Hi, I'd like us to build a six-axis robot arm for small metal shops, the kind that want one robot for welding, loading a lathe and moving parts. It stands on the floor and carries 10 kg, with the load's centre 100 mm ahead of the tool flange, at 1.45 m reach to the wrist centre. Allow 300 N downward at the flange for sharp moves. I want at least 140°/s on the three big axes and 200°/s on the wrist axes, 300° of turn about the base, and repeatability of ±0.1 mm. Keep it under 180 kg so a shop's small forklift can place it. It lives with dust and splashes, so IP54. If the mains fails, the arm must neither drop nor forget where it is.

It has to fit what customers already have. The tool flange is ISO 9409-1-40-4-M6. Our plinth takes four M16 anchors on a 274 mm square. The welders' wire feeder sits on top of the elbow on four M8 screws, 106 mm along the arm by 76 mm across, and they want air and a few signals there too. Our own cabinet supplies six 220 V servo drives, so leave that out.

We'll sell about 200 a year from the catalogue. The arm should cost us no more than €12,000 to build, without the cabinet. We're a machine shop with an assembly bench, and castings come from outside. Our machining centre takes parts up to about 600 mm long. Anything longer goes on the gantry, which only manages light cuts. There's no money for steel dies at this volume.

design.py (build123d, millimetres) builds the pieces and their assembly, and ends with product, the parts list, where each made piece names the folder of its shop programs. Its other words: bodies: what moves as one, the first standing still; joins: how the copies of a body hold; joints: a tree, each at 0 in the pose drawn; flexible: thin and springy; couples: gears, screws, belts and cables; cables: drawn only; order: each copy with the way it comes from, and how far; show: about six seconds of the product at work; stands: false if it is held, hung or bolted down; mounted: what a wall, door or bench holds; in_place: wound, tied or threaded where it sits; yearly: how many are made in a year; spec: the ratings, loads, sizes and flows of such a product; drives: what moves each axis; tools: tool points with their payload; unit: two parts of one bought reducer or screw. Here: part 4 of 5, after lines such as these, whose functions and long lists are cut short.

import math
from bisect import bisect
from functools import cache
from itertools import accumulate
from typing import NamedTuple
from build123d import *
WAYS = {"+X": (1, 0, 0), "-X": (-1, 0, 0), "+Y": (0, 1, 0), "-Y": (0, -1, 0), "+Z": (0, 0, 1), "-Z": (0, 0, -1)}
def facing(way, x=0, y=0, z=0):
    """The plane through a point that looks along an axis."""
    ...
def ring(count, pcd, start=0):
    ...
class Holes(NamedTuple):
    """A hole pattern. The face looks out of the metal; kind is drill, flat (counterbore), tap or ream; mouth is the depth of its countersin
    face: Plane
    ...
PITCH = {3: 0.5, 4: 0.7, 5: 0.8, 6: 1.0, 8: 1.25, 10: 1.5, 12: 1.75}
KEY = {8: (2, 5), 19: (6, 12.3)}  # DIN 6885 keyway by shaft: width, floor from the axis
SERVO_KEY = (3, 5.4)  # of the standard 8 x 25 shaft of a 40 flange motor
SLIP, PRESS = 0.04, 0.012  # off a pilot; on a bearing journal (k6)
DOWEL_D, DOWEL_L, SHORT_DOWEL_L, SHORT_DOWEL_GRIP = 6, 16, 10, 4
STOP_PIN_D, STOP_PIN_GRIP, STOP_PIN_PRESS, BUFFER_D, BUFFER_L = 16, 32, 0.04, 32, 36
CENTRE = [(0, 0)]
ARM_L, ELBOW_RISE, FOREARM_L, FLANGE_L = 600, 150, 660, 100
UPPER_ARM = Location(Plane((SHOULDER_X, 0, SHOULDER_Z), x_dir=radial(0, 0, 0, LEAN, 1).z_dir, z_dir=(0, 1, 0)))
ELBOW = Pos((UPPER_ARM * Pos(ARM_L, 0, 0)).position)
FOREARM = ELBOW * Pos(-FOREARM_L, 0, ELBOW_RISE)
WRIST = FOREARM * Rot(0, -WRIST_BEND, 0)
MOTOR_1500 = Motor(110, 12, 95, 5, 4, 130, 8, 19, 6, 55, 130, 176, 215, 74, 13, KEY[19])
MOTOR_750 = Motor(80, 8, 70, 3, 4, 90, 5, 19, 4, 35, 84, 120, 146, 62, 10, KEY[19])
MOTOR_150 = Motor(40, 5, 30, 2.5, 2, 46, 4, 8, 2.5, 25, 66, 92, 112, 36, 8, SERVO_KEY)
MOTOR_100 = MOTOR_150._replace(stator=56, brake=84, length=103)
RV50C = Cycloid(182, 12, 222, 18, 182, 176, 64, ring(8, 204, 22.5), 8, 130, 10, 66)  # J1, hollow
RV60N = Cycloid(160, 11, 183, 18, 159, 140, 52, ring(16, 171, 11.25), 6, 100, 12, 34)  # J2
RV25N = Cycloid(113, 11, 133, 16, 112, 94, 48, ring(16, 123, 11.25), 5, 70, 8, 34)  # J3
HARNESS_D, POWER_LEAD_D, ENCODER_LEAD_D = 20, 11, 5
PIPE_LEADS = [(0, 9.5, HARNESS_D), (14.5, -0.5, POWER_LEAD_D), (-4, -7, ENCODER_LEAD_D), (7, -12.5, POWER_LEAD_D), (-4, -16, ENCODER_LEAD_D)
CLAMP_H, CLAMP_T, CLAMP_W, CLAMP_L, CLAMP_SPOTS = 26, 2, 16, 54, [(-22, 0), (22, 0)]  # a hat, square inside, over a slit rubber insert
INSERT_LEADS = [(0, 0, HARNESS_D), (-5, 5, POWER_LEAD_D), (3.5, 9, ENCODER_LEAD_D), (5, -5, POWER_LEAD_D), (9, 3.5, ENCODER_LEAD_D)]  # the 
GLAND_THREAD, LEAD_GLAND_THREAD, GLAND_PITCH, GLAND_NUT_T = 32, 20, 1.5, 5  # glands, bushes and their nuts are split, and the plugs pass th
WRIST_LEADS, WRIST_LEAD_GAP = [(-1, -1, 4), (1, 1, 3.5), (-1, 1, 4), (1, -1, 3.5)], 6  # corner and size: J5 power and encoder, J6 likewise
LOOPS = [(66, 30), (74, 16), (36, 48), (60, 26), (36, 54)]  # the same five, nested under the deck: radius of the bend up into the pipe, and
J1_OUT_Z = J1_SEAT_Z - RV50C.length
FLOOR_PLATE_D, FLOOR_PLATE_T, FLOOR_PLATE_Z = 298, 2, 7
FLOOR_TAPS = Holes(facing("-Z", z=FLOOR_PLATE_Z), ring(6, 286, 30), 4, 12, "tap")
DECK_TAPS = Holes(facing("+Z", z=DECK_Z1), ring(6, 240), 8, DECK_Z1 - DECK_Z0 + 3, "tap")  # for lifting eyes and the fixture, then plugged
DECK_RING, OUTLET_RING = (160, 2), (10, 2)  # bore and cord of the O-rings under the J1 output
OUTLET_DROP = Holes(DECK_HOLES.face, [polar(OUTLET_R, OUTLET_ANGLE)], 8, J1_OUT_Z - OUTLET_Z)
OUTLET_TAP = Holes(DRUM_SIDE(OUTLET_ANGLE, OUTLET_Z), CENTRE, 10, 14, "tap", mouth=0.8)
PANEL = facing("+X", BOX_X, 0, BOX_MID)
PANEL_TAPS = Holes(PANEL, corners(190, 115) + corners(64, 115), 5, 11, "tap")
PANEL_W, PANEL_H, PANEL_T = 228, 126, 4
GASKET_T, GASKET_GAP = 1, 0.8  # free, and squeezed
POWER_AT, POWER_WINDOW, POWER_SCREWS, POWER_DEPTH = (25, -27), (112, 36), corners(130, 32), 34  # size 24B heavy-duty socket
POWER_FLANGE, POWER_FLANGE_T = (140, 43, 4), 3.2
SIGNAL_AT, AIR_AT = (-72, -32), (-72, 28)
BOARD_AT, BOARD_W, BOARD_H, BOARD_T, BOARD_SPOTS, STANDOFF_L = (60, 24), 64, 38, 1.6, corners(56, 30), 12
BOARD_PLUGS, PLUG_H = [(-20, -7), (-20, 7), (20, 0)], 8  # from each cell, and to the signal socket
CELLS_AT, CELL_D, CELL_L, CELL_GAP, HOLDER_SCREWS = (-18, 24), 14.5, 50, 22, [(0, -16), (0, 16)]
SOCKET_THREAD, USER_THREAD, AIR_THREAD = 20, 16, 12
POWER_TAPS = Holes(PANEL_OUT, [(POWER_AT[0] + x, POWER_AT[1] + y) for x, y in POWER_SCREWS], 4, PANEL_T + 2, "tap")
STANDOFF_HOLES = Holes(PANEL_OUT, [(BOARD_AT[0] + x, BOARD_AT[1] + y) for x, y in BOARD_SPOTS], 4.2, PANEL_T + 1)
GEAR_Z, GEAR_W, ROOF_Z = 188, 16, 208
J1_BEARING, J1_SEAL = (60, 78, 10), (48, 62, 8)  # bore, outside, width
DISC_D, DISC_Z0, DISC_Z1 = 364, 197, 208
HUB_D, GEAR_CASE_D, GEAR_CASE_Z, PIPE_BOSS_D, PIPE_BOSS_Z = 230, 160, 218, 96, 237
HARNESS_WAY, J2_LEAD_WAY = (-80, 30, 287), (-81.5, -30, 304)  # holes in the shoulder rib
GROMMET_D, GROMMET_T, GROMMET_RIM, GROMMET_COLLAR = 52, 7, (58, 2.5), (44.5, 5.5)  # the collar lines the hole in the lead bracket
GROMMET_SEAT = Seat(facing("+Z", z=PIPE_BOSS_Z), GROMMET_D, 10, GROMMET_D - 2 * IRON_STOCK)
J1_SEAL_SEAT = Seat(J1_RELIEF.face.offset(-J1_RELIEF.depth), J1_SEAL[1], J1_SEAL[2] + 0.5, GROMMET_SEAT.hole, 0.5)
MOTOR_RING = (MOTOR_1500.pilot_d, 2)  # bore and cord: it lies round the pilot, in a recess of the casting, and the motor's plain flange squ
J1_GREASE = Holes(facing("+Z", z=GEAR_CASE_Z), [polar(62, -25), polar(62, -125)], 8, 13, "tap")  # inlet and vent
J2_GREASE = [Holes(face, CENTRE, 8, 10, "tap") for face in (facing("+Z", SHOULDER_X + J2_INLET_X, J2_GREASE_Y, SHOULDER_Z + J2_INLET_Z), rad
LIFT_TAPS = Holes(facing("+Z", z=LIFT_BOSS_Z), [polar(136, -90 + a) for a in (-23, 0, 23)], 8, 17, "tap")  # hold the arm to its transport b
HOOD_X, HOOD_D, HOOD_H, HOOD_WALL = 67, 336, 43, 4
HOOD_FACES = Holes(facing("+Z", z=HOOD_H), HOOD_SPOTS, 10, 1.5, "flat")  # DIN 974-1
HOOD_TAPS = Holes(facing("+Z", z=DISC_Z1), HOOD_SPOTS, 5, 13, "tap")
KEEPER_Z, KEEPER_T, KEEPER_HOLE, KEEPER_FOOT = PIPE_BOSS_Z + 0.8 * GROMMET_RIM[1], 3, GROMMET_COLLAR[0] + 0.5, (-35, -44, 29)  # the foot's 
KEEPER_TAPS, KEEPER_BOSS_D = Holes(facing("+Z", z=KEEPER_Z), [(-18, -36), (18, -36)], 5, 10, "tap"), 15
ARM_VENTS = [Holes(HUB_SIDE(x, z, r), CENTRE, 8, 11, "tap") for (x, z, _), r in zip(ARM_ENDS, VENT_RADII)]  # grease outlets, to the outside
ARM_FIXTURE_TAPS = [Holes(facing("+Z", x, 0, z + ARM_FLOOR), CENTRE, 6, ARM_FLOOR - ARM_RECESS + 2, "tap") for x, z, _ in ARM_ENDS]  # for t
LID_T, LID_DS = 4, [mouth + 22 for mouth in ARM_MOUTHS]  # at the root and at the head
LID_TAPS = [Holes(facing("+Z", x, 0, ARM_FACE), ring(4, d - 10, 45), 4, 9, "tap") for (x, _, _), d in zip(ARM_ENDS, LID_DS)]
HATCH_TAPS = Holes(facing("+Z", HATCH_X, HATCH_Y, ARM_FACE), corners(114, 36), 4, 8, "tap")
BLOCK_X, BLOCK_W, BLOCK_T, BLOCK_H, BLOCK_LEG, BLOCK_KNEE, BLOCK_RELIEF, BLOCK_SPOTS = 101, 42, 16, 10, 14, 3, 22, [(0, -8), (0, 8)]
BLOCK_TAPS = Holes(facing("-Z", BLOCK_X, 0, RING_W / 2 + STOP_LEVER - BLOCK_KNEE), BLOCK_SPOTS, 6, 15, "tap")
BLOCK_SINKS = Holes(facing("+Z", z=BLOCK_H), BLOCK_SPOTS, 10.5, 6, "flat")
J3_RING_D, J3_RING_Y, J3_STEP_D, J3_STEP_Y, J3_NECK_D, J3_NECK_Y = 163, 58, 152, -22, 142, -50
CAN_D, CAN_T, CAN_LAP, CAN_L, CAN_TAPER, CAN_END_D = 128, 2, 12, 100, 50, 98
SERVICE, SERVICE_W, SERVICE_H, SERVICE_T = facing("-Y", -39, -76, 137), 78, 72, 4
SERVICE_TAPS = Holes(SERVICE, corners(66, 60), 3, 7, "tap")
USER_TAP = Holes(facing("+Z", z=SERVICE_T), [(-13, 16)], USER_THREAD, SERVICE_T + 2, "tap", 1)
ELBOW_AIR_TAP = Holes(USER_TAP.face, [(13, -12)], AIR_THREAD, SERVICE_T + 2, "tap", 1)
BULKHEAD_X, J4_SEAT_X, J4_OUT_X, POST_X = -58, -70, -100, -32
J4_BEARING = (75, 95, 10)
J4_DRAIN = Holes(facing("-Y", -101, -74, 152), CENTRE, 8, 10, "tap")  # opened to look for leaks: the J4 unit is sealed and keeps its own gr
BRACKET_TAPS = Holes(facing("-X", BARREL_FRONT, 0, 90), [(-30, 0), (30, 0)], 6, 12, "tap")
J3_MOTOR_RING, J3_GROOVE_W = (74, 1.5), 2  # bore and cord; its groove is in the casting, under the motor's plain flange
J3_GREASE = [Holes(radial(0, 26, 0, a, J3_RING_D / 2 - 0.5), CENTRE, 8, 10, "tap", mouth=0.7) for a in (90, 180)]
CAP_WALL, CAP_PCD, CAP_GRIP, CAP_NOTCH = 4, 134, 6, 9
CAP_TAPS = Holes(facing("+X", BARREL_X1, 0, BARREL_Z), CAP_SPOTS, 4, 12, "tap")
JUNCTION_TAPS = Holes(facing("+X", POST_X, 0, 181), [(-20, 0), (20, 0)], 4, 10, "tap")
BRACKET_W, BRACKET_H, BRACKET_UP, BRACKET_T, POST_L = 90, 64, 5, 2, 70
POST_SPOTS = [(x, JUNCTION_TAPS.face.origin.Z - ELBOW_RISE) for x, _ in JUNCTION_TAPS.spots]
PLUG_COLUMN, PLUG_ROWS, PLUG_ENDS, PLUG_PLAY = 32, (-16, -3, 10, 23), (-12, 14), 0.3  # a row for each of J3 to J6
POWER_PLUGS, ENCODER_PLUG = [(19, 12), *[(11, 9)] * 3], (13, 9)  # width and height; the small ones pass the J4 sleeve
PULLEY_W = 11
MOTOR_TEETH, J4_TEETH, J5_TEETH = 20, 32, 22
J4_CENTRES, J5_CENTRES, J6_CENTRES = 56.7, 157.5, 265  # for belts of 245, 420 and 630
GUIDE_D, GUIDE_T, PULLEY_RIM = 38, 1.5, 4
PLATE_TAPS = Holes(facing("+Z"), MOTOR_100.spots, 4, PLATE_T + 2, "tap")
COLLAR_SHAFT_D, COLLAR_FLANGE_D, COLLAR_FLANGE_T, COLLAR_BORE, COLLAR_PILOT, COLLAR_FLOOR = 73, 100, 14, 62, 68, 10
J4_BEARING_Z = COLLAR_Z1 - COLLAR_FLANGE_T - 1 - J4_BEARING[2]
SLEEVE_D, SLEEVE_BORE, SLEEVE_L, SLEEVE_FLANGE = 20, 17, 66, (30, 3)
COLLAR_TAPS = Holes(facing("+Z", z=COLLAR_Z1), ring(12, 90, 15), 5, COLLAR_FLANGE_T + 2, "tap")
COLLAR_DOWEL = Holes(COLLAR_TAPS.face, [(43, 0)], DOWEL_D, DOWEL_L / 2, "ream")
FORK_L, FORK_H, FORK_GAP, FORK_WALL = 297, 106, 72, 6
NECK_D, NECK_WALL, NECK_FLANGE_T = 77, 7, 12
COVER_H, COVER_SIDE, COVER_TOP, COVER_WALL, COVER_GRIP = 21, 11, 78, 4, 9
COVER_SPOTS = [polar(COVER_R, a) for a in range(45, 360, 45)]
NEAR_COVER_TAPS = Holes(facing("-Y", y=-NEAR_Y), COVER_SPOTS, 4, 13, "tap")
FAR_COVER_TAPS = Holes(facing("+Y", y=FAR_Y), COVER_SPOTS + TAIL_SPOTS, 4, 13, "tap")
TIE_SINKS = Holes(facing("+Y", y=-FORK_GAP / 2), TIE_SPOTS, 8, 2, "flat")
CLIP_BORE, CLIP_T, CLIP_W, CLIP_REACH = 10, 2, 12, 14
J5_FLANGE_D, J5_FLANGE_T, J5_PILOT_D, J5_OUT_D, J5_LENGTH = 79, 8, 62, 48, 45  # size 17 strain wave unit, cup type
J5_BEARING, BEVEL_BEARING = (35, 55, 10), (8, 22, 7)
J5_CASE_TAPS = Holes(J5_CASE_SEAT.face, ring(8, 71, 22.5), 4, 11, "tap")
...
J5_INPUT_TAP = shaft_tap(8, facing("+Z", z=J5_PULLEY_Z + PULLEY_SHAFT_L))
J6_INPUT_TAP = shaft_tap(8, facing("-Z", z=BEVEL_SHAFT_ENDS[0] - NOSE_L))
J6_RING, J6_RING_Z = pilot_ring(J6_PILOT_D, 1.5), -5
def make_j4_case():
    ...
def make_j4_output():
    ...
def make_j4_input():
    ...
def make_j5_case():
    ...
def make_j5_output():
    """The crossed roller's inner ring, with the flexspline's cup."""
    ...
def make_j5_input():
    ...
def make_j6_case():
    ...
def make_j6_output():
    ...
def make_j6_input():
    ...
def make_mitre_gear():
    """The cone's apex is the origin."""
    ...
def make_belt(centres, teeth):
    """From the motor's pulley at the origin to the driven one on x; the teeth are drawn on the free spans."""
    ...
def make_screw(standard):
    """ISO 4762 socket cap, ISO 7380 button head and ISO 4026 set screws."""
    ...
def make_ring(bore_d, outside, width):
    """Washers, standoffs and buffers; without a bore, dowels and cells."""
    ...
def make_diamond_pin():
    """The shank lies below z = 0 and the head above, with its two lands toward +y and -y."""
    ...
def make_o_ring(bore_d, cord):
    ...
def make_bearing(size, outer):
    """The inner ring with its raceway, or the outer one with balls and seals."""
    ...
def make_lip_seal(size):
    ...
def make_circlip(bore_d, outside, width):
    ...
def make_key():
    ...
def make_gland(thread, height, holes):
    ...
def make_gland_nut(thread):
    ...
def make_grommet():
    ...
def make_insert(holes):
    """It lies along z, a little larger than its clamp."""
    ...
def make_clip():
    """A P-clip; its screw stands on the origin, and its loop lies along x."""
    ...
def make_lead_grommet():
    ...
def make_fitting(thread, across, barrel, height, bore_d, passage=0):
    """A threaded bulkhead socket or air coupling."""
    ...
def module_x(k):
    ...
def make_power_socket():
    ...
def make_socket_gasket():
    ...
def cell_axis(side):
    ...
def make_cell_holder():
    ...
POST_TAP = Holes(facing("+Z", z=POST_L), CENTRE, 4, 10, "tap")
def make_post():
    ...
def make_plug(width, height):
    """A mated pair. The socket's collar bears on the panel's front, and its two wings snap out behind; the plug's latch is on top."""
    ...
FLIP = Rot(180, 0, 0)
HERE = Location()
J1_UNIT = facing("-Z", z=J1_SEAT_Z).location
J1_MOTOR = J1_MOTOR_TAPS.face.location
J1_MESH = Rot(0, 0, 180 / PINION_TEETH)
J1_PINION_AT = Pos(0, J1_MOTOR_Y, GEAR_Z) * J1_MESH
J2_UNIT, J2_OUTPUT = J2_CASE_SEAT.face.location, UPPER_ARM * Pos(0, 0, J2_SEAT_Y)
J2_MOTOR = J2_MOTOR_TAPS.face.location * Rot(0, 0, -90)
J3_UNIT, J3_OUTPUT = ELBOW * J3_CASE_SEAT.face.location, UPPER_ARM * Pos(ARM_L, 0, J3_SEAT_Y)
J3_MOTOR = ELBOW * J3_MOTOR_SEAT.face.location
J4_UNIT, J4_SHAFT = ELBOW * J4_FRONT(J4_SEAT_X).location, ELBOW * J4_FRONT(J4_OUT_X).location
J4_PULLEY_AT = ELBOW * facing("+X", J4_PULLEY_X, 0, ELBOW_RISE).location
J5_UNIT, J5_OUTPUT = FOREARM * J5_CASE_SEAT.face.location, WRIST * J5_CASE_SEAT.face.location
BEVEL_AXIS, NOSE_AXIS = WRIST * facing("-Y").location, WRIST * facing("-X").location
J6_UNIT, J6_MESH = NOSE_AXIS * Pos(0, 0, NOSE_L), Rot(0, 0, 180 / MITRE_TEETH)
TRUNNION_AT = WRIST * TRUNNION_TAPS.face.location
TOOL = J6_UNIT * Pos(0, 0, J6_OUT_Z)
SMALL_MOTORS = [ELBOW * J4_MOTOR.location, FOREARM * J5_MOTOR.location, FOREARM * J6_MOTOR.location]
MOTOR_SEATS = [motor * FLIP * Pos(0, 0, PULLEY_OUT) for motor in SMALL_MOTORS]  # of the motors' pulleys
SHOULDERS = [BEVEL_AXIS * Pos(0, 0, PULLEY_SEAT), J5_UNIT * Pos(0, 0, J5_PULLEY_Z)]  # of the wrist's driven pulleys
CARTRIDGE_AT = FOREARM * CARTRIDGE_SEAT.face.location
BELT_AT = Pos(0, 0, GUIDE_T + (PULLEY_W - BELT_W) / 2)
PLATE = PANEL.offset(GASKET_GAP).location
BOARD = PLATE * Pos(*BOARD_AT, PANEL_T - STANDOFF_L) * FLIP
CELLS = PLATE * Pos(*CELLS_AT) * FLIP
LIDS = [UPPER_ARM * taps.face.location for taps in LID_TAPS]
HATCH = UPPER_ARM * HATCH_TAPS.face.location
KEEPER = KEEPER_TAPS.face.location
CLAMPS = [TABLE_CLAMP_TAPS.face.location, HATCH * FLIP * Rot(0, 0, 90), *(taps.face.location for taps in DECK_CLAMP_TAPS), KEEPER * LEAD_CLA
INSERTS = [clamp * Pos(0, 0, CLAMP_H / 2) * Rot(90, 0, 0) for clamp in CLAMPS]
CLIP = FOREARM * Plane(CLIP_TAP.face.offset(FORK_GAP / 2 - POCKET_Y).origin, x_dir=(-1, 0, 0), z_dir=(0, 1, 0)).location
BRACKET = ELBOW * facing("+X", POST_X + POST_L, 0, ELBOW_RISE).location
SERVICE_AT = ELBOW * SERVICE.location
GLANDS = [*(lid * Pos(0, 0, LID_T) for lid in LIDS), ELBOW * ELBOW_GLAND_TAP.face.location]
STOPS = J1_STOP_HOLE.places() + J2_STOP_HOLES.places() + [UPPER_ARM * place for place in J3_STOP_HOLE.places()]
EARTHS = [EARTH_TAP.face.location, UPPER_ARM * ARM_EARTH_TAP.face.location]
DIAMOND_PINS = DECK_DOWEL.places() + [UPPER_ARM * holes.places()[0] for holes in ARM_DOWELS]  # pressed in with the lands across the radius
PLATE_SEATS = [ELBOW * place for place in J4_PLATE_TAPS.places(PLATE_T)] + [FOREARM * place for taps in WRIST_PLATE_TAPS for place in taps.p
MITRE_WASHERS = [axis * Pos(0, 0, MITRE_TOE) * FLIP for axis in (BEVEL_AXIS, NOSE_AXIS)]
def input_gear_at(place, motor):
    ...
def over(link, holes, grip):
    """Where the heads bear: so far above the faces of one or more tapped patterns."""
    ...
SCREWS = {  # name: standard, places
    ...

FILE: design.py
    "Motor set screw": ("ISO4026 M3x5", [seat * Pos(0, 0, GUIDE_T) * facing("+X", SERVO_KEY[1] - 0.2 + 5, 0, PULLEY_W / 2).location for seat in MOTOR_SEATS]),
    "Neck screw": ("ISO4762 M5x25", over(J4_SHAFT, COLLAR_TAPS, NECK_FLANGE_T)),
    "Small motor screw": ("ISO4762 M4x10", [place for motor in SMALL_MOTORS for place in over(motor, PLATE_TAPS, MOTOR_100.flange)]),
    "Plate screw": ("ISO4762 M5x12", [seat * Pos(0, 0, 1) for seat in PLATE_SEATS]),
    "Shaft end screw": ("ISO4762 M3x10", [seat * Pos(0, 0, PULLEY_W + 2 * GUIDE_T) for seat in SHOULDERS] + [washer * Pos(0, 0, GEAR_WASHER_T) for washer in MITRE_WASHERS]),
    "J5 case screw": ("ISO4762 M4x16", over(FOREARM, J5_CASE_TAPS, J5_FLANGE_T)),
    "J5 output screw": ("ISO4762 M4x12", over(WRIST, WRIST_OUT_SINKS, -WRIST_OUT_SINKS.depth)),
    "Trunnion screw": ("ISO4762 M3x12", over(WRIST, TRUNNION_TAPS, TRUNNION_T)),

    "Cartridge screw": ("ISO4762 M3x10", over(FOREARM, CARTRIDGE_TAPS, CARTRIDGE_T)),
    "Clip screw": ("ISO7380 M4x8", [CLIP * Pos(0, 0, CLIP_T)]),
    "Nose screw": ("ISO4762 M4x16", over(WRIST, NOSE_TAPS, J6_FLANGE_T)),
    "Flange screw": ("ISO4762 M3x12", over(TOOL, TOOL_SINKS, -TOOL_SINKS.depth)),
    "Cover screw": ("ISO4762 M4x20", over(FOREARM, NEAR_COVER_TAPS, COVER_GRIP)[1:-1] + over(FOREARM, FAR_COVER_TAPS, COVER_GRIP)),
    "Black cover screw": ("ISO4762 M4x20", over(FOREARM, NEAR_COVER_TAPS, COVER_GRIP)[::len(COVER_SPOTS) - 1]),
    "Tie screw": ("ISO4762 M4x25", over(FOREARM, TIE_SINKS, -TIE_SINKS.depth)),
    "Cap screw": ("ISO4762 M4x16", over(ELBOW, CAP_TAPS, CAP_GRIP)),
    "Junction screw": ("ISO4762 M4x10", [BRACKET * Pos(x, y, BRACKET_T) for x, y in POST_SPOTS]),
    "Service screw": ("ISO7380 M3x10", over(ELBOW, SERVICE_TAPS, SERVICE_T)),
    "Blanking screw": ("ISO7380 M6x10", over(ELBOW, BRACKET_TAPS, 0)),
    "Transport screw": ("ISO7380 M8x12", over(HERE, LIFT_TAPS, 0)),
    "Block screw": ("ISO4762 M6x16", over(UPPER_ARM, BLOCK_TAPS, BLOCK_H - BLOCK_SINKS.depth)),  # class 8.8
    "Lid screw": ("ISO7380 M4x10", over(UPPER_ARM, [*LID_TAPS, HATCH_TAPS], LID_T)),
    "Clamp screw": ("ISO7380 M4x6", [clamp * Pos(x, y, CLAMP_T) for clamp in CLAMPS for x, y in CLAMP_SPOTS]),
    "Hood screw": ("ISO4762 M5x50", over(HERE, HOOD_TAPS, HOOD_H - HOOD_FACES.depth)),
    "Keeper screw": ("ISO4762 M5x12", over(HERE, KEEPER_TAPS, KEEPER_T)),
    "Floor screw": ("ISO7380 M4x10", over(HERE, FLOOR_TAPS, GASKET_GAP + FLOOR_PLATE_T)),
    "Panel screw": ("ISO7380 M5x12", over(HERE, PANEL_TAPS, GASKET_GAP + PANEL_T)),
    "Socket screw": ("ISO7380 M4x8", over(PLATE, POWER_TAPS, GASKET_GAP + POWER_FLANGE_T)),
    "Earth screw": ("ISO7380 M5x8", [earth * Pos(0, 0, 1) for earth in EARTHS]),
    "Board screw": ("ISO7380 M3x6", [BOARD * Pos(x, y, BOARD_T) for x, y in BOARD_SPOTS] + [CELLS * Pos(x, y, 3) for x, y in HOLDER_SCREWS]),
    "Grease plug": ("ISO4026 M8x8", over(HERE, [J1_GREASE, *J2_GREASE], -0.5) + over(ELBOW, J3_GREASE, -0.5) + over(UPPER_ARM, ARM_VENTS, -0.5)),
    "Outlet plug": ("ISO4026 M10x10", over(HERE, OUTLET_TAP, -1)),
    "Leak plug": ("ISO7380 M8x8", over(ELBOW, J4_DRAIN, 0)),
    "Deck plug": ("ISO4026 M8x8", over(HERE, DECK_TAPS, -1)),
    "Arm plug": ("ISO4026 M6x6", over(UPPER_ARM, ARM_FIXTURE_TAPS, 0)),
    "Wrist grease plug": ("ISO4026 M6x6", over(WRIST, WRIST_GREASE, -0.8)),
}
O_RINGS = {  # name: bore and cord, places
    "J1 case ring": (pilot_ring(RV50C.pilot_d), [J1_UNIT * Pos(0, 0, case_ring_z(RV50C))]),
    "Pipe ring": (PIPE_RING, [J1_UNIT * Pos(0, 0, RV50C.length - 0.8)]),
    "Deck ring": (DECK_RING, [J1_UNIT * Pos(0, 0, RV50C.length - 0.8)]),
    "Outlet ring": (OUTLET_RING, OUTLET_DROP.places(-0.8)),
    "Large motor ring": (MOTOR_RING, [motor * Pos(0, 0, -0.8) for motor in (J1_MOTOR, J2_MOTOR)]),
    "J2 case ring": (pilot_ring(RV60N.pilot_d), [J2_UNIT * Pos(0, 0, case_ring_z(RV60N))]),
    "J2 output ring": (OUTPUT_RING, [J2_OUTPUT * Pos(0, 0, RV60N.length - 0.8)]),
    "J3 case ring": (pilot_ring(RV25N.pilot_d), [J3_UNIT * Pos(0, 0, case_ring_z(RV25N))]),
    "J3 output ring": (OUTPUT_RING, [J3_OUTPUT * Pos(0, 0, RV25N.length - 0.8)]),
    "J3 motor ring": (J3_MOTOR_RING, [J3_MOTOR * Pos(0, 0, -0.6)]),
    "J5 output ring": (J5_RING, [J5_OUTPUT * J5_OUT_TAPS.face.location * Pos(0, 0, -0.6)]),
    "Trunnion ring": (TRUNNION_RING, [TRUNNION_AT * Pos(0, 0, -1.5)]),
    "J6 case ring": (J6_RING, [J6_UNIT * Pos(0, 0, J6_RING_Z)]),
}


def screws(name):
    standard, places = SCREWS[name]
    return [place * make_screw(standard) for place in places]


def o_rings(name):
    size, places = O_RINGS[name]
    return [place * make_o_ring(*size) for place in places]


if __name__ == "__main__":
    motor_pulley, inner_guide, outer_guide, motor_plate = make_motor_pulley(), make_inner_belt_guide(), make_outer_belt_guide(), make_motor_plate()
    clamp, lead_insert, mitre_gear, gear_washer = make_harness_clamp(), make_insert(INSERT_LEADS[1:]), make_mitre_gear(), make_gear_washer()
    bush, stop_pin, key, air_coupling = make_gland(GLAND_THREAD, 16, [(0, 0, HARNESS_D + 0.5)]), make_stop_pin(), make_key(), make_fitting(AIR_THREAD, 15, 13, 10, 6, 4)
    wrist_lead_holes = [(i * WRIST_LEAD_GAP / 2, j * WRIST_LEAD_GAP / 2, d) for i, j, d in WRIST_LEADS]
    bevel_bearings = [BEVEL_AXIS * Pos(0, 0, z) for z in (MITRE_BACK, BEVEL_END - BEVEL_BEARING[2])]
    assembly = Compound(children=[
        HERE * make_base(),  # Base-1
        FLOOR_TAPS.face.offset((GASKET_GAP - GASKET_T) / 2).location * make_floor_gasket(),  # Floor gasket-1
        FLOOR_TAPS.face.offset(GASKET_GAP).location * make_floor_plate(),  # Floor plate-1
        PANEL.offset((GASKET_GAP - GASKET_T) / 2).location * make_panel_gasket(),  # Panel gasket-1
        PLATE * make_connector_plate(),  # Connector plate-1
        PLATE * Pos(*POWER_AT, PANEL_T + (GASKET_GAP - GASKET_T) / 2) * make_socket_gasket(),  # Socket gasket-1
        PLATE * Pos(*POWER_AT, PANEL_T) * make_power_socket(),  # Power socket-1
        PLATE * Pos(*SIGNAL_AT, PANEL_T) * make_fitting(SOCKET_THREAD, 26, 25, 11, 18),  # Signal socket-1
        PLATE * Pos(*AIR_AT, PANEL_T) * air_coupling,  # Air coupling-1
        *[place * FLIP * make_ring(3, 4.2, STANDOFF_L) for place in over(PLATE, STANDOFF_HOLES, 0)],  # Standoff
        BOARD * make_battery_board(),  # Battery board-1
        CELLS * make_cell_holder(),  # Cell holder-1
        *[CELLS * cell_axis(side).location * make_ring(0, CELL_D, CELL_L) for side in (-1, 1)],  # Backup cell
        *[place * make_ring(5.3, 10, 1) for place in EARTHS],  # Earth terminal
        J1_UNIT * make_cycloid_case(RV50C),  # J1 reducer case-1
        J1_UNIT * make_cycloid_output(RV50C),  # J1 reducer output-1
        J1_UNIT * make_j1_input(),  # J1 reducer input-1
        Pos(0, 0, J1_OUT_Z) * make_cable_pipe(),  # Cable pipe-1
        Pos(0, 0, GEAR_Z) * make_j1_centre_gear(),  # J1 centre gear-1
        Pos(0, 0, ROOF_Z) * make_bearing(J1_BEARING, False),  # J1 bearing inner-1
        Pos(0, 0, ROOF_Z) * make_bearing(J1_BEARING, True),  # J1 bearing outer-1
        J1_SEAL_SEAT.face.location * Pos(0, 0, J1_SEAL[2] - J1_SEAL_SEAT.depth) * FLIP * make_lip_seal(J1_SEAL),  # J1 lip seal-1
        J1_PINION_AT * make_j1_pinion(),  # J1 pinion-1
        J1_PINION_AT * FLIP * make_end_washer(),  # End washer-1
        HERE * make_turntable(),  # Turntable-1
        GROMMET_SEAT.face.location * make_grommet(),  # Cable grommet-1
        KEEPER * make_lead_bracket(),  # Lead bracket-1
        facing("+X", *J2_LEAD_WAY).location * make_lead_grommet(),  # Lead grommet-1
        Pos(0, 0, DISC_Z1) * make_turntable_cover(),  # Turntable cover-1
        *[place * make_stator(MOTOR_1500) for place in (J1_MOTOR, J2_MOTOR)],  # Large stator
        *[place * make_rotor(MOTOR_1500) for place in (J1_MOTOR * J1_MESH, J2_MOTOR)],  # Large rotor
        *[place * make_brake(MOTOR_1500) for place in (J1_MOTOR, J2_MOTOR)],  # Large brake
        *[place * make_encoder(MOTOR_1500) for place in (J1_MOTOR, J2_MOTOR)],  # Large encoder
        J2_UNIT * make_cycloid_case(RV60N),  # J2 reducer case-1
        J2_OUTPUT * make_cycloid_output(RV60N),  # J2 reducer output-1
        input_gear_at(J2_MOTOR, MOTOR_1500) * make_input_gear(MOTOR_1500, RV60N),  # J2 input gear-1
        UPPER_ARM * make_upper_arm(),  # Upper arm-1
        LIDS[0] * make_root_lid(),  # Root lid-1
        LIDS[1] * make_arm_lid(),  # Arm lid-1
        HATCH * make_arm_hatch(),  # Arm hatch-1
        *[place * clamp for place in CLAMPS],  # Harness clamp
        *[place * make_insert(INSERT_LEADS[:1]) for place in INSERTS[:3]],  # Harness insert
        *[place * lead_insert for place in INSERTS[3:]],  # Lead insert
        *[place * bush for place in GLANDS[:2]],  # Cable bush
        *[place * FLIP * make_gland_nut(GLAND_THREAD) for place in LIDS],  # Bush nut
        GLANDS[2] * make_gland(GLAND_THREAD, 26, INSERT_LEADS[:1]),  # Cable gland-1
        UPPER_ARM * BLOCK_TAPS.face.location * make_stop_block(),  # Stop block-1
        *[place * make_ring(STOP_PIN_D - 0.5, BUFFER_D, BUFFER_L) for place in STOPS],  # Stop buffer
        *[place * stop_pin for place in STOPS],  # Stop pin
        J3_UNIT * make_cycloid_case(RV25N),  # J3 reducer case-1
        J3_OUTPUT * make_cycloid_output(RV25N),  # J3 reducer output-1
        input_gear_at(J3_MOTOR, MOTOR_750) * make_input_gear(MOTOR_750, RV25N),  # J3 input gear-1
        J3_MOTOR * make_stator(MOTOR_750),  # J3 stator-1
        J3_MOTOR * make_rotor(MOTOR_750),  # J3 rotor-1
        J3_MOTOR * make_brake(MOTOR_750),  # J3 brake-1
        J3_MOTOR * make_encoder(MOTOR_750),  # J3 encoder-1
        ELBOW * facing("+Y", y=J3_NECK_Y - CAN_L).location * make_motor_can(),  # Motor can-1
        ELBOW * make_elbow_housing(),  # Elbow housing-1
        ELBOW * CAP_TAPS.face.location * make_elbow_cap(),  # Elbow cap-1
        *[place * make_post() for place in over(ELBOW, JUNCTION_TAPS, 0)],  # Bracket post
        BRACKET * make_plug_bracket(),  # Plug bracket-1
        BRACKET * Pos(-PLUG_COLUMN, PLUG_ROWS[0]) * make_plug(*POWER_PLUGS[0]),  # J3 power plug-1
        *[BRACKET * Pos(-PLUG_COLUMN, row) * make_plug(*POWER_PLUGS[1]) for row in PLUG_ROWS[1:]],  # Power plug
        *[BRACKET * Pos(PLUG_COLUMN, row) * make_plug(*ENCODER_PLUG) for row in PLUG_ROWS],  # Encoder plug
        BRACKET * Pos(0, 0, BRACKET_T) * make_gland(LEAD_GLAND_THREAD, 16, wrist_lead_holes),  # Lead gland-1
        BRACKET * FLIP * make_gland_nut(LEAD_GLAND_THREAD),  # Lead gland nut-1
        SERVICE_AT * make_service_plate(),  # Service plate-1
        SERVICE_AT * USER_TAP.places()[0] * make_fitting(USER_THREAD, 22, 21, 7, 0),  # User socket-1
        SERVICE_AT * ELBOW_AIR_TAP.places()[0] * air_coupling,  # Air coupling-2
        SMALL_MOTORS[0] * make_stator(MOTOR_150),  # J4 stator-1
        SMALL_MOTORS[0] * make_rotor(MOTOR_150),  # J4 rotor-1
        SMALL_MOTORS[0] * make_brake(MOTOR_150),  # J4 brake-1
        SMALL_MOTORS[0] * make_encoder(MOTOR_150),  # J4 encoder-1
        J4_UNIT * make_j4_case(),  # J4 reducer case-1
        J4_UNIT * make_j4_output(),  # J4 reducer output-1
        J4_UNIT * make_j4_input(),  # J4 wave generator-1
        J4_PULLEY_AT * make_j4_pulley(),  # J4 pulley-1
        MOTOR_SEATS[0] * BELT_AT * make_belt(J4_CENTRES, J4_TEETH),  # J4 belt-1
        J4_SHAFT * make_collar(),  # Collar-1
        J4_SHAFT * make_cable_sleeve(),  # Cable sleeve-1
        J4_SHAFT * make_j4_bearing_housing(),  # J4 bearing housing-1
        J4_SHAFT * Pos(0, 0, J4_BEARING_Z) * make_bearing(J4_BEARING, False),  # J4 bearing inner-1
        J4_SHAFT * Pos(0, 0, J4_BEARING_Z) * make_bearing(J4_BEARING, True),  # J4 bearing outer-1
        FOREARM * make_forearm(),  # Forearm-1
        FOREARM * NEAR_COVER_TAPS.face.location * make_near_cover(),  # Near cover-1
        FOREARM * FAR_COVER_TAPS.face.location * make_far_cover(),  # Far cover-1
        CLIP * make_clip(),  # Lead clip-1
        *[place * motor_plate for place in SMALL_MOTORS],  # Motor plate
        *[place * make_ring(5.3, 10, 1) for place in PLATE_SEATS],  # Plate washer
        *[place * make_stator(MOTOR_100) for place in SMALL_MOTORS[1:]],  # Wrist stator
        *[place * make_rotor(MOTOR_100) for place in SMALL_MOTORS[1:]],  # Wrist rotor
        *[place * make_brake(MOTOR_100) for place in SMALL_MOTORS[1:]],  # Wrist brake
        *[place * make_encoder(MOTOR_100) for place in SMALL_MOTORS[1:]],  # Wrist encoder
        *[place * inner_guide for place in SHOULDERS],  # Inner belt guide
        *[place * Pos(0, 0, GUIDE_T) * motor_pulley for place in MOTOR_SEATS],  # Motor pulley
        SHOULDERS[0] * Pos(0, 0, GUIDE_T) * make_small_pulley(),  # Small pulley-1
        SHOULDERS[1] * Pos(0, 0, GUIDE_T) * make_j5_pulley(),  # J5 pulley-1
        *[place * Pos(0, 0, GUIDE_T + PULLEY_W) * outer_guide for place in SHOULDERS],  # Outer belt guide
        MOTOR_SEATS[1] * BELT_AT * make_belt(-J5_CENTRES, J5_TEETH),  # J5 belt-1
        MOTOR_SEATS[2] * BELT_AT * make_belt(-J6_CENTRES, MOTOR_TEETH),  # J6 belt-1
        J5_UNIT * make_j5_case(),  # J5 reducer case-1
        J5_OUTPUT * make_j5_output(),  # J5 reducer output-1
        J5_UNIT * make_j5_input(),  # J5 wave generator-1
        WRIST * make_wrist_body(),  # Wrist body-1
        TRUNNION_AT * make_trunnion(),  # Trunnion-1
        CARTRIDGE_AT * make_j5_bearing_cartridge(),  # J5 bearing cartridge-1
        TRUNNION_AT * Pos(0, 0, TRUNNION_STEP) * make_bearing(J5_BEARING, False),  # J5 bearing inner-1
        TRUNNION_AT * Pos(0, 0, TRUNNION_STEP) * make_bearing(J5_BEARING, True),  # J5 bearing outer-1
        TRUNNION_AT * Pos(0, 0, OUTER_GROOVE[1]) * make_circlip(OUTER_GROOVE[0], 40, 1.5),  # Outer circlip-1
        TRUNNION_AT * Pos(0, 0, INNER_GROOVE[1]) * make_circlip(18, INNER_GROOVE[0], 1),  # Inner circlip-1
        BEVEL_AXIS * make_bevel_shaft(),  # Bevel shaft-1
        *[place * make_bearing(BEVEL_BEARING, False) for place in bevel_bearings],  # Bevel bearing inner
        *[place * make_bearing(BEVEL_BEARING, True) for place in bevel_bearings],  # Bevel bearing outer
        bevel_bearings[0] * Pos(0, 0, BEVEL_BEARING[2]) * make_bearing_spacer(),  # Bearing spacer-1
        *[BEVEL_AXIS * key_seat(KEY[8], z).location * key for z in BEVEL_KEYS],  # Key
        *[place * mitre_gear for place in (BEVEL_AXIS, NOSE_AXIS * J6_MESH)],  # Mitre gear
        *[place * gear_washer for place in MITRE_WASHERS],  # Gear washer
        J6_UNIT * make_j6_case(),  # J6 reducer case-1
        J6_UNIT * make_j6_output(),  # J6 reducer output-1
        J6_UNIT * J6_MESH * make_j6_input(),  # J6 wave generator-1
        TOOL * make_tool_flange(),  # Tool flange-1
        *[place * make_diamond_pin() for place in DIAMOND_PINS],  # Diamond pin
        J4_SHAFT * COLLAR_DOWEL.places(-DOWEL_L / 2)[0] * make_ring(0, DOWEL_D, DOWEL_L),  # Dowel-1
        *[WRIST * place * make_ring(0, DOWEL_D, SHORT_DOWEL_L) for place in WRIST_DOWELS.places(-SHORT_DOWEL_GRIP)],  # Wrist dowel
        TOOL * TOOL_DOWEL.places(SHORT_DOWEL_GRIP - TOOL_T - SHORT_DOWEL_L)[0] * make_ring(0, DOWEL_D, SHORT_DOWEL_L),  # Flange dowel-1
        *o_rings("J1 case ring"),  # J1 case ring
        *o_rings("Pipe ring"),  # Pipe ring
        *o_rings("Deck ring"),  # Deck ring
        *o_rings("Outlet ring"),  # Outlet ring
        *o_rings("Large motor ring"),  # Large motor ring
        *o_rings("J2 case ring"),  # J2 case ring
        *o_rings("J2 output ring"),  # J2 output ring
        *o_rings("J3 case ring"),  # J3 case ring
        *o_rings("J3 output ring"),  # J3 output ring
        *o_rings("J3 motor ring"),  # J3 motor ring
        *o_rings("J5 output ring"),  # J5 output ring
        *o_rings("Trunnion ring"),  # Trunnion ring
        *o_rings("J6 case ring"),  # J6 case ring
        *screws("J1 case screw"),  # J1 case screw
        *screws("J1 output screw"),  # J1 output screw
        *screws("Centre gear screw"),  # Centre gear screw
        *screws("Pipe screw"),  # Pipe screw
        *screws("Pinion screw"),  # Pinion screw
        *screws("Large motor screw"),  # Large motor screw
        *screws("J2 case screw"),  # J2 case screw
        *screws("Root screw"),  # Root screw
        *screws("Arm screw"),  # Arm screw
        *screws("Input gear screw"),  # Input gear screw
        *screws("J3 case screw"),  # J3 case screw
        *screws("J3 motor screw"),  # J3 motor screw
        *screws("Can screw"),  # Can screw
        *screws("J4 case screw"),  # J4 case screw
        *screws("Collar screw"),  # Collar screw
        *screws("Pulley set screw"),  # Pulley set screw
        *screws("Motor set screw"),  # Motor set screw
        *screws("Neck screw"),  # Neck screw
        *screws("Small motor screw"),  # Small motor screw
        *screws("Plate screw"),  # Plate screw
        *screws("Shaft end screw"),  # Shaft end screw
        *screws("J5 case screw"),  # J5 case screw
        *screws("J5 output screw"),  # J5 output screw
        *screws("Trunnion screw"),  # Trunnion screw
        *screws("Cartridge screw"),  # Cartridge screw
        *screws("Clip screw"),  # Clip screw
        *screws("Nose screw"),  # Nose screw
        *screws("Flange screw"),  # Flange screw
        *screws("Cover screw"),  # Cover screw
        *screws("Black cover screw"),  # Black cover screw
        *screws("Tie screw"),  # Tie screw
        *screws("Cap screw"),  # Cap screw
        *screws("Junction screw"),  # Junction screw
        *screws("Service screw"),  # Service screw
        *screws("Blanking screw"),  # Blanking screw
        *screws("Transport screw"),  # Transport screw
        *screws("Block screw"),  # Block screw
        *screws("Lid screw"),  # Lid screw
        *screws("Clamp screw"),  # Clamp screw
        *screws("Hood screw"),  # Hood screw
        *screws("Keeper screw"),  # Keeper screw
        *screws("Floor screw"),  # Floor screw
        *screws("Panel screw"),  # Panel screw
        *screws("Socket screw"),  # Socket screw
        *screws("Earth screw"),  # Earth screw
        *screws("Board screw"),  # Board screw
        *screws("Grease plug"),  # Grease plug
        *screws("Outlet plug"),  # Outlet plug
        *screws("Leak plug"),  # Leak plug
        *screws("Deck plug"),  # Deck plug
        *screws("Arm plug"),  # Arm plug
        *screws("Wrist grease plug"),  # Wrist grease plug
    ])


# ================================================================ The product
YELLOW, BLACK, ZINC = "#d8d800 paint", "black paint", "zinc steel"
IRON, ALLOY, BAR_ALLOY, SHEET, C45, GEAR_STEEL = "ductile iron", "aluminium A356", "aluminium 6061-T6", "mild steel S235", "steel C45", "case-hardening steel 16MnCr5"

MADE = {  # name: material, finish
    "Base": (IRON, BLACK), "Turntable": (IRON, YELLOW), "Upper arm": (IRON, YELLOW),
    "Turntable cover": (ALLOY, YELLOW), "Elbow housing": (ALLOY, YELLOW), "Elbow cap": (ALLOY, BLACK), "Forearm": (ALLOY, YELLOW),
    "Near cover": (ALLOY, YELLOW), "Far cover": (ALLOY, YELLOW), "Wrist body": (ALLOY, YELLOW), "Motor can": ("aluminium 1050-H14", BLACK),
    "Floor plate": (SHEET, BLACK), "Connector plate": (SHEET, BLACK), "Arm lid": (SHEET, YELLOW), "Arm hatch": (SHEET, YELLOW),
    "Motor plate": (SHEET, ZINC), "Harness clamp": ("steel DC01", BLACK), "Inner belt guide": ("steel DC01", ZINC), "Outer belt guide": ("steel DC01", ZINC),
    "J1 pinion": (GEAR_STEEL, "steel"), "J1 centre gear": (GEAR_STEEL, "steel"), "End washer": (C45, "blackened steel"), "Cable pipe": (C45, "blackened steel"),
    "Collar": (BAR_ALLOY, "aluminium"), "Cable sleeve": ("acetal (POM)", "white plastic"), "Stop block": (C45, YELLOW),
    "Small pulley": (BAR_ALLOY, "aluminium"), "J4 pulley": (BAR_ALLOY, "aluminium"), "J5 pulley": (BAR_ALLOY, "aluminium"),
    "Trunnion": (C45, "blackened steel"), "Bevel shaft": ("alloy steel 42CrMo4", "steel"), "Bearing spacer": (C45, "steel"), "Tool flange": (C45, "blackened steel"),
    "Battery board": ("FR4", "green plastic"), "Panel gasket": ("rubber NBR", "black rubber"), "Stop pin": ("alloy steel 42CrMo4", "blackened steel"), "Floor gasket": ("rubber NBR", "black rubber"),
    "J4 bearing housing": (BAR_ALLOY, YELLOW), "J5 bearing cartridge": (C45, "blackened steel"), "Motor pulley": (BAR_ALLOY, "aluminium"),
    "Plug bracket": ("steel DC01", ZINC), "Service plate": (SHEET, YELLOW), "Root lid": (SHEET, YELLOW), "Lead bracket": (SHEET, BLACK), "Gear washer": (C45, "blackened steel"),
}


def female(*patterns):
    return [{"male": False, "d": taps.d, "pitch": taps.pitch, "from": list(place.position), "to": list((place * Pos(0, 0, -taps.depth)).position)} for taps in patterns for place in taps.places()]


def male(d, pitch, length):
    return [{"male": True, "d": d, "pitch": pitch, "from": [0, 0, 0], "to": [0, 0, -length]}]


def gland_nut(thread):
    threads = female(Holes(facing("+Z", z=GLAND_NUT_T), CENTRE, thread, GLAND_NUT_T, "tap", GLAND_PITCH))
    return bought(f"split lock nut M{thread} x {GLAND_PITCH}", "black plastic", "PA6", threads=threads)


def bought(name, finish, material="steel", grams=None, threads=None):
    return {"bought": name, "finish": finish, "material": material, **({"grams": grams} if grams else {}), **({"threads": threads} if threads else {})}


def servo(prefix, name, brake, motor, grams):
    name = f"AC servo motor {name}, keyed shaft with oil seal, 3000 rpm rated, 5000 at most, 24 V spring brake {brake} N m, 17-bit multi-turn absolute encoder"
    shaft = female(shaft_tap(motor.shaft_d, facing("-Z", z=-motor.shaft_l)))
    return {f"{prefix} stator": bought(name, BLACK, grams=grams[0]), f"{prefix} rotor": bought(name, "steel", grams=grams[1], threads=shaft),
            f"{prefix} brake": bought(name, BLACK, grams=grams[2]), f"{prefix} encoder": bought(name, "black plastic", "PA6", grams[3])}


def reducer(joint, name, third, grams, output_threads, input_threads=(), finishes=("blackened steel", "steel")):
    return {f"{joint} reducer case": bought(name, finishes[0], grams=grams[0]), f"{joint} reducer output": bought(name, finishes[1], grams=grams[1], threads=female(*output_threads)),
            f"{joint} {third}": bought(name, "steel", grams=grams[2], threads=female(*input_threads))}


def bearing(prefix, name):
    return {f"{prefix} bearing {part}": bought(name, "steel") for part in ("inner", "outer")}


def all_of(name, first=1, last=None):
    return [f"{name}-{k}" for k in range(first, (last or len(SCREWS[name][1])) + 1)]


def ones(*names):
    return [f"{name}-1" for name in names]


def motor_case(prefix, k=1):
    return [f"{prefix} {part}-{k}" for part in ("stator", "brake", "encoder")]


def pulley_stack(k):
    return [f"Inner belt guide-{k}", ("Small pulley-1", "J5 pulley-1")[k - 1], f"Outer belt guide-{k}", f"Shaft end screw-{k}"]


def motor_pulley_set(k):
    return [f"Motor pulley-{k}", f"Motor set screw-{k}"]


def point(place, x=0, y=0, z=0):
    return [round(v, 3) for v in (place * Pos(x, y, z)).position]


def way(place, x=0, y=0, z=1):
    return [round(v, 6) for v in ((place * Pos(x, y, z)).position - place.position).normalized()]


def hinge(name, on, moves, place, axis=None, **more):
    return {"name": name, "type": "hinge", "on": on, "moves": moves, "at": point(place), "axis": axis or way(place), **more}


UP, DOWN, FRONT, REAR, NEAR, FAR = (list(WAYS[w]) for w in ("+Z", "-Z", "-X", "+X", "-Y", "+Y"))
NOSE, INTO_NOSE = way(NOSE_AXIS), way(NOSE_AXIS, z=-1)


def put(copies, side=None, travel=60):
    copies = [copies] if isinstance(copies, str) else copies
    return {"put": copies, **({"from": side, "travel": travel} if side else {})}


def drive_in(name, first=1, last=None):
    """Steps that put screws in, each along its own axis."""
    standard, places = SCREWS[name]
    sides = {}
    for copy, place in zip(all_of(name, first, last), places[first - 1:]):
        sides.setdefault(tuple(way(place)), []).append(copy)
    return [put(copies, list(side), int(standard.split("x")[1]) + 5) for side, copies in sides.items()]


def fit_pulley(k):
    side = way(SHOULDERS[k - 1])
    return [put(copy, side, 20) for copy in pulley_stack(k)]


def fit_stops(*numbers):
    return [put(f"@stop {k}", way(STOPS[k - 1]), 35) for k in numbers]


def belt_motor(group, prefix, copy, k):
    """A small motor with its plate and pulley, built on the bench."""
    side = way(MOTOR_SEATS[k - 1])
    return {"group": group, "steps": [put(motor_case(prefix, copy) + [f"{prefix} rotor-{copy}"]), put(f"Motor plate-{k}", side, 30),
                                      *drive_in("Small motor screw", 2 * k - 1, 2 * k), put(f"Motor pulley-{k}", side, 20), *drive_in("Motor set screw", k, k)]}


def fit_clamp(k, insert, *further, shut_in=False):
    """Further moves lead out through the base's floor, or from between the shoulder's ribs; there the screws take the same way."""
    path = [[30 * v for v in way(CLAMPS[k - 1])], *further]
    fixing = [{"put": all_of("Clamp screw", 2 * k - 1, 2 * k), "path": path}] if shut_in else drive_in("Clamp screw", 2 * k - 1, 2 * k)
    return [{"put": [insert], "path": path}, {"put": [f"Harness clamp-{k}"], "path": path}, *fixing]


def mount_plate(k):
    return [put(all_of("Plate washer", 2 * k - 1, 2 * k), way(PLATE_SEATS[2 * k - 1]), 15), *drive_in("Plate screw", 2 * k - 1, 2 * k)]


def cable(d, finish, *stations):
    """Stations are (body, frame, point, heading). A bare point lies on the link of the station before, and there the cable heads midway between its neighbours."""
    spots, through = [Vector(station if len(station) == 3 else point(station[1], *station[2])) for station in stations], []
    for k, station in enumerate(stations):
        if len(station) == 3:
            station = through[-1][0], HERE, station, (spots[k] - spots[k - 1]).normalized() + (spots[k + 1] - spots[k]).normalized()
        body, frame, spot, heading = station
        through.append([body, point(frame, *spot), way(frame, *heading)])
    return {"d": d, "finish": finish, "through": through}


def plug_side(body, place, motor, plug, side):
    """Where a lead enters the side of a motor's plug."""
    middle, half = plug(motor), motor.plug * (0.85 if plug is power_plug else 1.2)
    return body, place, (middle.X, side * half, middle.Z), (0, -side, 0)


def from_socket(pin, *loop):
    """From a socket's back round a service loop in the base, which lets the wired plate be drawn out 150 mm and more."""
    return [("base", PLATE, pin, DOWN), *loop]


def in_clamp(body, k, x, z, forward=1):
    return [(body, CLAMPS[k], (x, end * forward * CLAMP_W / 2, CLAMP_H / 2 + z), (0, forward, 0)) for end in (-1, 1)]


def up_the_pipe(k):
    """From a clamp under the deck, round the loop that takes J1's twist, up the pipe and out of the grommet; the J1 and J2 leads go on into the lead bracket's clamp."""
    (x, y, _), clamp, (across, rise, _), (r, low) = PIPE_LEADS[k], 3 if k else 2, INSERT_LEADS[k], LOOPS[k]
    _, clamp_y, clamp_z = point(CLAMPS[clamp], across, 0, CLAMP_H / 2 + rise)
    top, bottom = Vector(x - r, clamp_y, clamp_z), Vector(x - r, y, low)
    side, ahead = (top - bottom) / 2, Vector(FRONT) * (top - bottom).length / 2
    half_turn = [("base", HERE, bottom + side * (1 + cos) + ahead * sin, ahead * cos - side * sin) for cos, sin in ring(8, 2)[:5]]
    return [*in_clamp("base", clamp, across, rise, -1), *half_turn, ("base", HERE, (x, y, low + r), UP), *[("turntable", HERE, (x, y, PIPE_BOSS_Z + z), UP) for z in (-GROMMET_T, GROMMET_RIM[1])],
            *in_clamp("turntable", 4, across, rise) * bool(k)]


def power_pin(module, y=0):
    return POWER_AT[0] + module_x(module), POWER_AT[1] + y, PANEL_T - POWER_DEPTH


def signal_pin(x, y):
    return SIGNAL_AT[0] + x, SIGNAL_AT[1] + y, PANEL_T - 10


def board_plug(k):
    return "base", BOARD, (*BOARD_PLUGS[k], BOARD_T + PLUG_H), DOWN


def harness_start(x, z):
    """Where a branch enters the harness, behind its clamp in the base."""
    return "base", CLAMPS[2], (x, CLAMP_W, CLAMP_H / 2 + z), NEAR


def base_to_arm():
    """The harness from its clamp in the base, through the shoulder rib and the turntable's clamp, and round into the upper arm on the J2 axis."""
    return [harness_start(0, 0), *up_the_pipe(0), (-22, 5, 286), (-69, 14, 298), (-101, 41, 275), (-92, 96, 227), *in_clamp("turntable", 0, 0, 0),
            ("turntable", HERE, (-100, 235, 232), (-0.15, 1, 0.3)), ("turntable", HERE, (-138, 312, 318), (-0.4, 0, 1)), *[("upper arm", GLANDS[0], (0, 0, z), DOWN) for z in (16, -2)]]


def harness_end(x, z):
    """Where a branch leaves it, inside the elbow's gland."""
    return "elbow", GLANDS[2], (x, -z, -14), DOWN


def bracket_plug(side, row, end):
    """A plug's front (0) or rear (1); power is on side -1, the encoders on side 1."""
    return "elbow", BRACKET, (side * PLUG_COLUMN, PLUG_ROWS[row], PLUG_ENDS[end]), UP


def through_j4(k):
    """A wrist lead: from its plug round to the bracket's gland, free through the hollow J4, and into the forearm's clip."""
    (i, j, _), side, row = WRIST_LEADS[k], WRIST_LEADS[k][0], 2 + (WRIST_LEADS[k][1] > 0)
    y, z = i * WRIST_LEAD_GAP / 2, j * WRIST_LEAD_GAP / 2
    bend = Vector(y - side * PLUG_COLUMN, z - PLUG_ROWS[row])
    return [bracket_plug(side, row, 1), ("elbow", BRACKET, (y - bend.X / 2, z - bend.Y / 2, 17 + bend.length / 2), tuple(bend)), ("elbow", BRACKET, (y, z, BRACKET_T + 16), DOWN),
            ("elbow", ELBOW, (J4_OUT_X + SLEEVE_L + 4, y, ELBOW_RISE + z), FRONT), ("forearm", ELBOW, (J4_OUT_X - COLLAR_FLOOR - 5, y, ELBOW_RISE + z), FRONT),
            ("forearm", FOREARM, (FORK_L + 85, y, z), FRONT), ("forearm", FOREARM, (FORK_L - 5, y - 12, z + 30), (-1, -0.25, 0)),
            *[("forearm", CLIP, (end * CLIP_W / 2, CLIP_REACH + 2 * j, CLIP_BORE / 2 + CLIP_T + 2 * i), REAR) for end in (-1, 1)]]


def to_fitting(taps):
    """The back of a fitting in the service plate."""
    return "elbow", SERVICE_AT * taps.places()[0], (0, 0, -10), UP


ORANGE, GREEN, RUBBER, HOSE, EARTH_CORE = "orange rubber", "green rubber", "black rubber", "blue plastic", "#b4c800 rubber"
J1_RATIO, J2_RATIO, J3_RATIO, J4_RATIO, J5_RATIO, J6_RATIO = 32.5, 161, 149, 50, 80, 50  # of the reducers
PLUGS = ["J3 power plug-1", *all_of("Power plug", 1, 3), *all_of("Encoder plug", 1, 4)]

product = {
    "name": "Six-axis industrial robot arm, 10 kg, 1450 mm",
    "yearly": 200,
    "pieces": {
        **{name: {"folder": name.lower().replace(" ", "_"), "material": material, "finish": finish} for name, (material, finish) in MADE.items()},
        **servo("Large", "1.5 kW 220 V 4.78 N m, 110 flange", 8, MOTOR_1500, (4400, 1500, 1300, 300)),
        **servo("J3", "750 W 220 V 2.39 N m, 80 flange", 3.2, MOTOR_750, (1750, 600, 700, 150)),
        **servo("J4", "150 W 220 V 0.48 N m, 40 flange", 0.48, MOTOR_150, (400, 120, 200, 50)),
        **servo("Wrist", "100 W 220 V 0.32 N m, 40 flange", 0.38, MOTOR_100, (300, 100, 200, 50)),
        # Each reducer has its own output bearing, lip seals and O-ring grooves, and the strain wave units their own grease
        **reducer("J1", "hollow cycloidal reducer RV-50C, 32.5:1, 490 N m rated, 1225 peak", "reducer input", (5200, 8800, 900), (output_taps(RV50C), PIPE_TAPS), [WHEEL_TAPS]),
        **reducer("J2", "cycloidal reducer RV-60N with input gear, 161:1, 600 N m rated, 1500 peak", "input gear", (3600, 5040, 260), [output_taps(RV60N)]),
        **reducer("J3", "cycloidal reducer RV-25N with input gear, 149:1, 245 N m rated, 612 peak", "input gear", (1650, 2150, 190), [output_taps(RV25N)]),
        **reducer("J4", "strain wave reducer size 20, high-torque, hollow shaft, crossed-roller bearing, 50:1, 33 N m rated, 73 peak", "wave generator", (680, 520, 180), [J4_OUT_TAPS]),
        **reducer("J5", "strain wave reducer size 17, high-torque cup type, input shaft, crossed-roller bearing, 80:1, 29 N m rated, 56 peak", "wave generator", (430, 200, 90), [J5_OUT_TAPS], [J5_INPUT_TAP]),
        **reducer("J6", "strain wave reducer size 14, high-torque cup type, input shaft, crossed-roller bearing, 50:1, 7 N m rated, 23 peak", "wave generator", (420, 260, 70), [J6_OUT_TAPS], [J6_INPUT_TAP], (YELLOW, "blackened steel")),
        **bearing("J1", "ball bearing 6812, 60 x 78 x 10"), **bearing("J4", "ball bearing 6815-2RS, 75 x 95 x 10"),
        **bearing("J5", "ball bearing 6907-2RS, 35 x 55 x 10"), **bearing("Bevel", "ball bearing 608-2RS, 8 x 22 x 7"),
        "J1 lip seal": bought("radial shaft seal 48 x 62 x 8", RUBBER, "rubber NBR"),
        **{f"J{k} belt": bought(f"timing belt HTD {length}-5M-9", RUBBER, "rubber CR") for k, length in ((4, 245), (5, 420), (6, 630))},
        "Mitre gear": bought("mitre gear, module 1.5, 20 teeth, case-hardened and ground, 8 bore with keyway", "steel"),
        "Key": bought("parallel key DIN 6885 A 2 x 2 x 8", "steel"),
        "Outer circlip": {**bought("circlip DIN 471 35 x 1.5", "blackened steel", "spring steel"), "flexible": True},
        "Inner circlip": {**bought("circlip DIN 472 22 x 1", "blackened steel", "spring steel"), "flexible": True},
        "Plate washer": {"bought": "ISO7089 M5"},
        "Diamond pin": bought(f"diamond locating pin {DOWEL_D} x {DOWEL_L}, hardened and ground, shank p6, head {DOWEL_D - SLIP:g}", "steel"),
        "Dowel": {"bought": f"ISO2338 {DOWEL_D}x{DOWEL_L}"},
        **{name: {"bought": f"ISO2338 {DOWEL_D}x{SHORT_DOWEL_L}"} for name in ("Wrist dowel", "Flange dowel")},
        "Stop buffer": bought("polyurethane buffer bush 32 x 15.5 x 36, 90 Shore A", RUBBER, "TPU"),
        "Lead grommet": bought("slit push-in cable bush, 34 hole, 26 bore", RUBBER, "rubber NBR"),
        "Cable grommet": bought("multi-hole cable grommet with collar, slit to each hole, 52 seat", RUBBER, "rubber NBR"),
        "Harness insert": bought("slit clamp insert 26 x 26, for one cable of 20", RUBBER, "rubber NBR"),
        "Lead insert": bought("slit clamp insert 26 x 26, for two cables of 11 and two of 5", RUBBER, "rubber NBR"),
        "Lead clip": bought("rubber-lined P-clip DIN 3016, 10 x 12", RUBBER),
        "Cable gland": bought("split cable gland M32 x 1.5, for 20 mm", "black plastic", "PA6", threads=male(GLAND_THREAD, GLAND_PITCH, 10)),
        "Cable bush": bought("split cable bush M32 x 1.5 with a wiper lip, in which a 20 mm cable turns", "black plastic", "PA6", threads=male(GLAND_THREAD, GLAND_PITCH, 10)),
        "Lead gland": bought("split cable gland M20 x 1.5, four-hole insert", "black plastic", "PA6", threads=male(LEAD_GLAND_THREAD, GLAND_PITCH, 10)),
        "Bush nut": gland_nut(GLAND_THREAD), "Lead gland nut": gland_nut(LEAD_GLAND_THREAD),
        "Power socket": bought("modular heavy-duty connector size 24B with earth, keyed: 2 x 4 poles 830 V 40 A, 2 x 8 poles 400 V 16 A, 12 and 18 poles 160 V 10 A",
                               "dark grey paint", "aluminium", 380),
        "Socket gasket": bought("flange gasket for a size 24B connector", RUBBER, "rubber NBR"),
        "Signal socket": bought("round socket M23, 17 poles, keyed, 125 V 7 A, M20 x 1 mounting thread", "black plastic", "brass", 45, male(SOCKET_THREAD, 1, 10)),
        "User socket": bought("round socket M16, 16 poles, 30 V 2 A, with cap and a keyed plug at its back", YELLOW, "brass", 30, male(USER_THREAD, 1, 10)),
        "Air coupling": bought("bulkhead push-in coupling M12, 6 mm tube", "black plastic", "brass", threads=male(AIR_THREAD, 1, 10)),
        "J3 power plug": bought("latching plug and snap-in socket, keyed, 6 poles at 5.7 pitch, 600 V 23 A", "black plastic", "PA6"),
        "Power plug": bought("latching plug and snap-in socket, keyed, 6 poles at 3 pitch, 600 V 5 A", "black plastic", "PA6"),
        "Encoder plug": bought("latching plug and snap-in socket, keyed, 8 poles at 3 pitch, 50 V 2 A", "white plastic", "PA6"),
        "Bracket post": bought(f"hexagon spacer M4 x {POST_L}, male and female", ZINC, threads=male(4, PITCH[4], 8) + female(POST_TAP)),
        "Standoff": {"bought": f"STANDOFF M3x{STANDOFF_L}"},
        "Cell holder": bought("clip holder for two AA cells", "black plastic", "PA6"),
        "Backup cell": bought("lithium thionyl chloride primary cell ER14505 3.6 V 2.4 Ah with leads and plug", "blue plastic", grams=18),
        "Earth terminal": bought("ring terminal M5", "brass", "brass"),
        # Screws go in with thread locker. Plugs, and screws in holes that pass through an outer wall, go in with thread sealant
        **{name: {"bought": standard, "finish": YELLOW if name in ("Large motor screw", "Cover screw", "Nose screw", "Transport screw", "Hood screw", "Grease plug", "Block screw", "Service screw", "Leak plug") else "blackened steel"} for name, (standard, _) in SCREWS.items()},
        **{name: {"bought": f"ORING {bore_d:g}x{cord:g}", "material": "rubber NBR"} for name, ((bore_d, cord), _) in O_RINGS.items()},
    },
    "bodies": {
        "base": ["Base-1"],
        "turntable": ones("Turntable", "Turntable cover", "J1 reducer case", "J1 case ring", "J1 bearing outer", "J1 lip seal", "J2 reducer case", "J2 case ring", "Harness clamp", "Harness insert", "Cable grommet", "Lead grommet")
        + ["Lead bracket-1", "Harness clamp-5", "Lead insert-2"] + all_of("Keeper screw") + all_of("Clamp screw", 9)
        + motor_case("Large") + motor_case("Large", 2) + all_of("Large motor ring", 1, 2) + all_of("J1 case screw") + all_of("Large motor screw") + all_of("J2 case screw")
        + all_of("Hood screw") + all_of("Transport screw") + all_of("Clamp screw", 1, 2) + all_of("Grease plug", 1, 4) + all_of("Stop buffer", 2, 3) + all_of("Stop pin", 2, 3),
        "J1 centre gear": ones("J1 reducer input", "J1 centre gear", "J1 bearing inner") + all_of("Centre gear screw"),
        "J1 rotor": ones("Large rotor", "J1 pinion", "End washer", "Pinion screw"),
        "J2 rotor": ["Large rotor-2", "J2 input gear-1", "Input gear screw-1"],
        "upper arm": ones("Upper arm", "J2 reducer output", "J2 output ring", "J3 reducer output", "J3 output ring", "Arm hatch", "Root lid", "Arm lid", "Stop block")
        + ["Harness clamp-2", "Harness insert-2", "Earth terminal-2", "Earth screw-2", "Stop pin-4", "Stop buffer-4"]
        + all_of("Cable bush", 1, 2) + all_of("Bush nut", 1, 2) + all_of("Diamond pin", 2, 3) + all_of("Root screw") + all_of("Arm screw")
        + all_of("Block screw") + all_of("Lid screw") + all_of("Clamp screw", 3, 4) + all_of("Grease plug", 7) + all_of("Arm plug"),
        "elbow": ones("Elbow housing", "Elbow cap", "Motor can", "J3 reducer case", "J3 case ring", "J3 motor ring", "J4 reducer case", "J4 bearing housing", "J4 bearing outer", "J4 belt", "Motor plate",
                      "Plug bracket", "Lead gland", "Lead gland nut", "Service plate", "User socket", "Cable gland", "Leak plug") + ["Air coupling-2"] + PLUGS + motor_case("J3") + motor_case("J4")
        + all_of("J3 case screw") + all_of("J3 motor screw") + all_of("Can screw") + all_of("J4 case screw") + all_of("Cap screw") + all_of("Bracket post", 1, 2) + all_of("Junction screw")
        + all_of("Service screw") + all_of("Blanking screw") + all_of("Small motor screw", 1, 2) + all_of("Plate screw", 1, 2) + all_of("Plate washer", 1, 2) + all_of("Grease plug", 5, 6),
        "J3 rotor": ["J3 rotor-1", "J3 input gear-1", "Input gear screw-2"],
        "J4 rotor": ["J4 rotor-1", *motor_pulley_set(1)],
        "J4 input": ones("J4 wave generator", "J4 pulley") + all_of("Pulley set screw"),
        "forearm": ones("Forearm", "Collar", "Cable sleeve", "J4 reducer output", "J4 bearing inner", "Near cover", "Far cover", "J5 reducer case", "J5 bearing cartridge", "J5 bearing outer", "J5 belt", "J6 belt",
                        "Lead clip", "Clip screw") + all_of("Cartridge screw")
        + ["Dowel-1"] + motor_case("Wrist") + motor_case("Wrist", 2) + all_of("Motor plate", 2, 3) + all_of("Collar screw") + all_of("Neck screw") + all_of("Small motor screw", 3)
        + all_of("Plate screw", 3) + all_of("Plate washer", 3, 6) + all_of("J5 case screw") + all_of("Cover screw") + all_of("Black cover screw") + all_of("Tie screw"),
        "J5 rotor": ["Wrist rotor-1", *motor_pulley_set(2)],
        "J5 input": ["J5 wave generator-1", *pulley_stack(2)],
        "J6 rotor": ["Wrist rotor-2", *motor_pulley_set(3)],
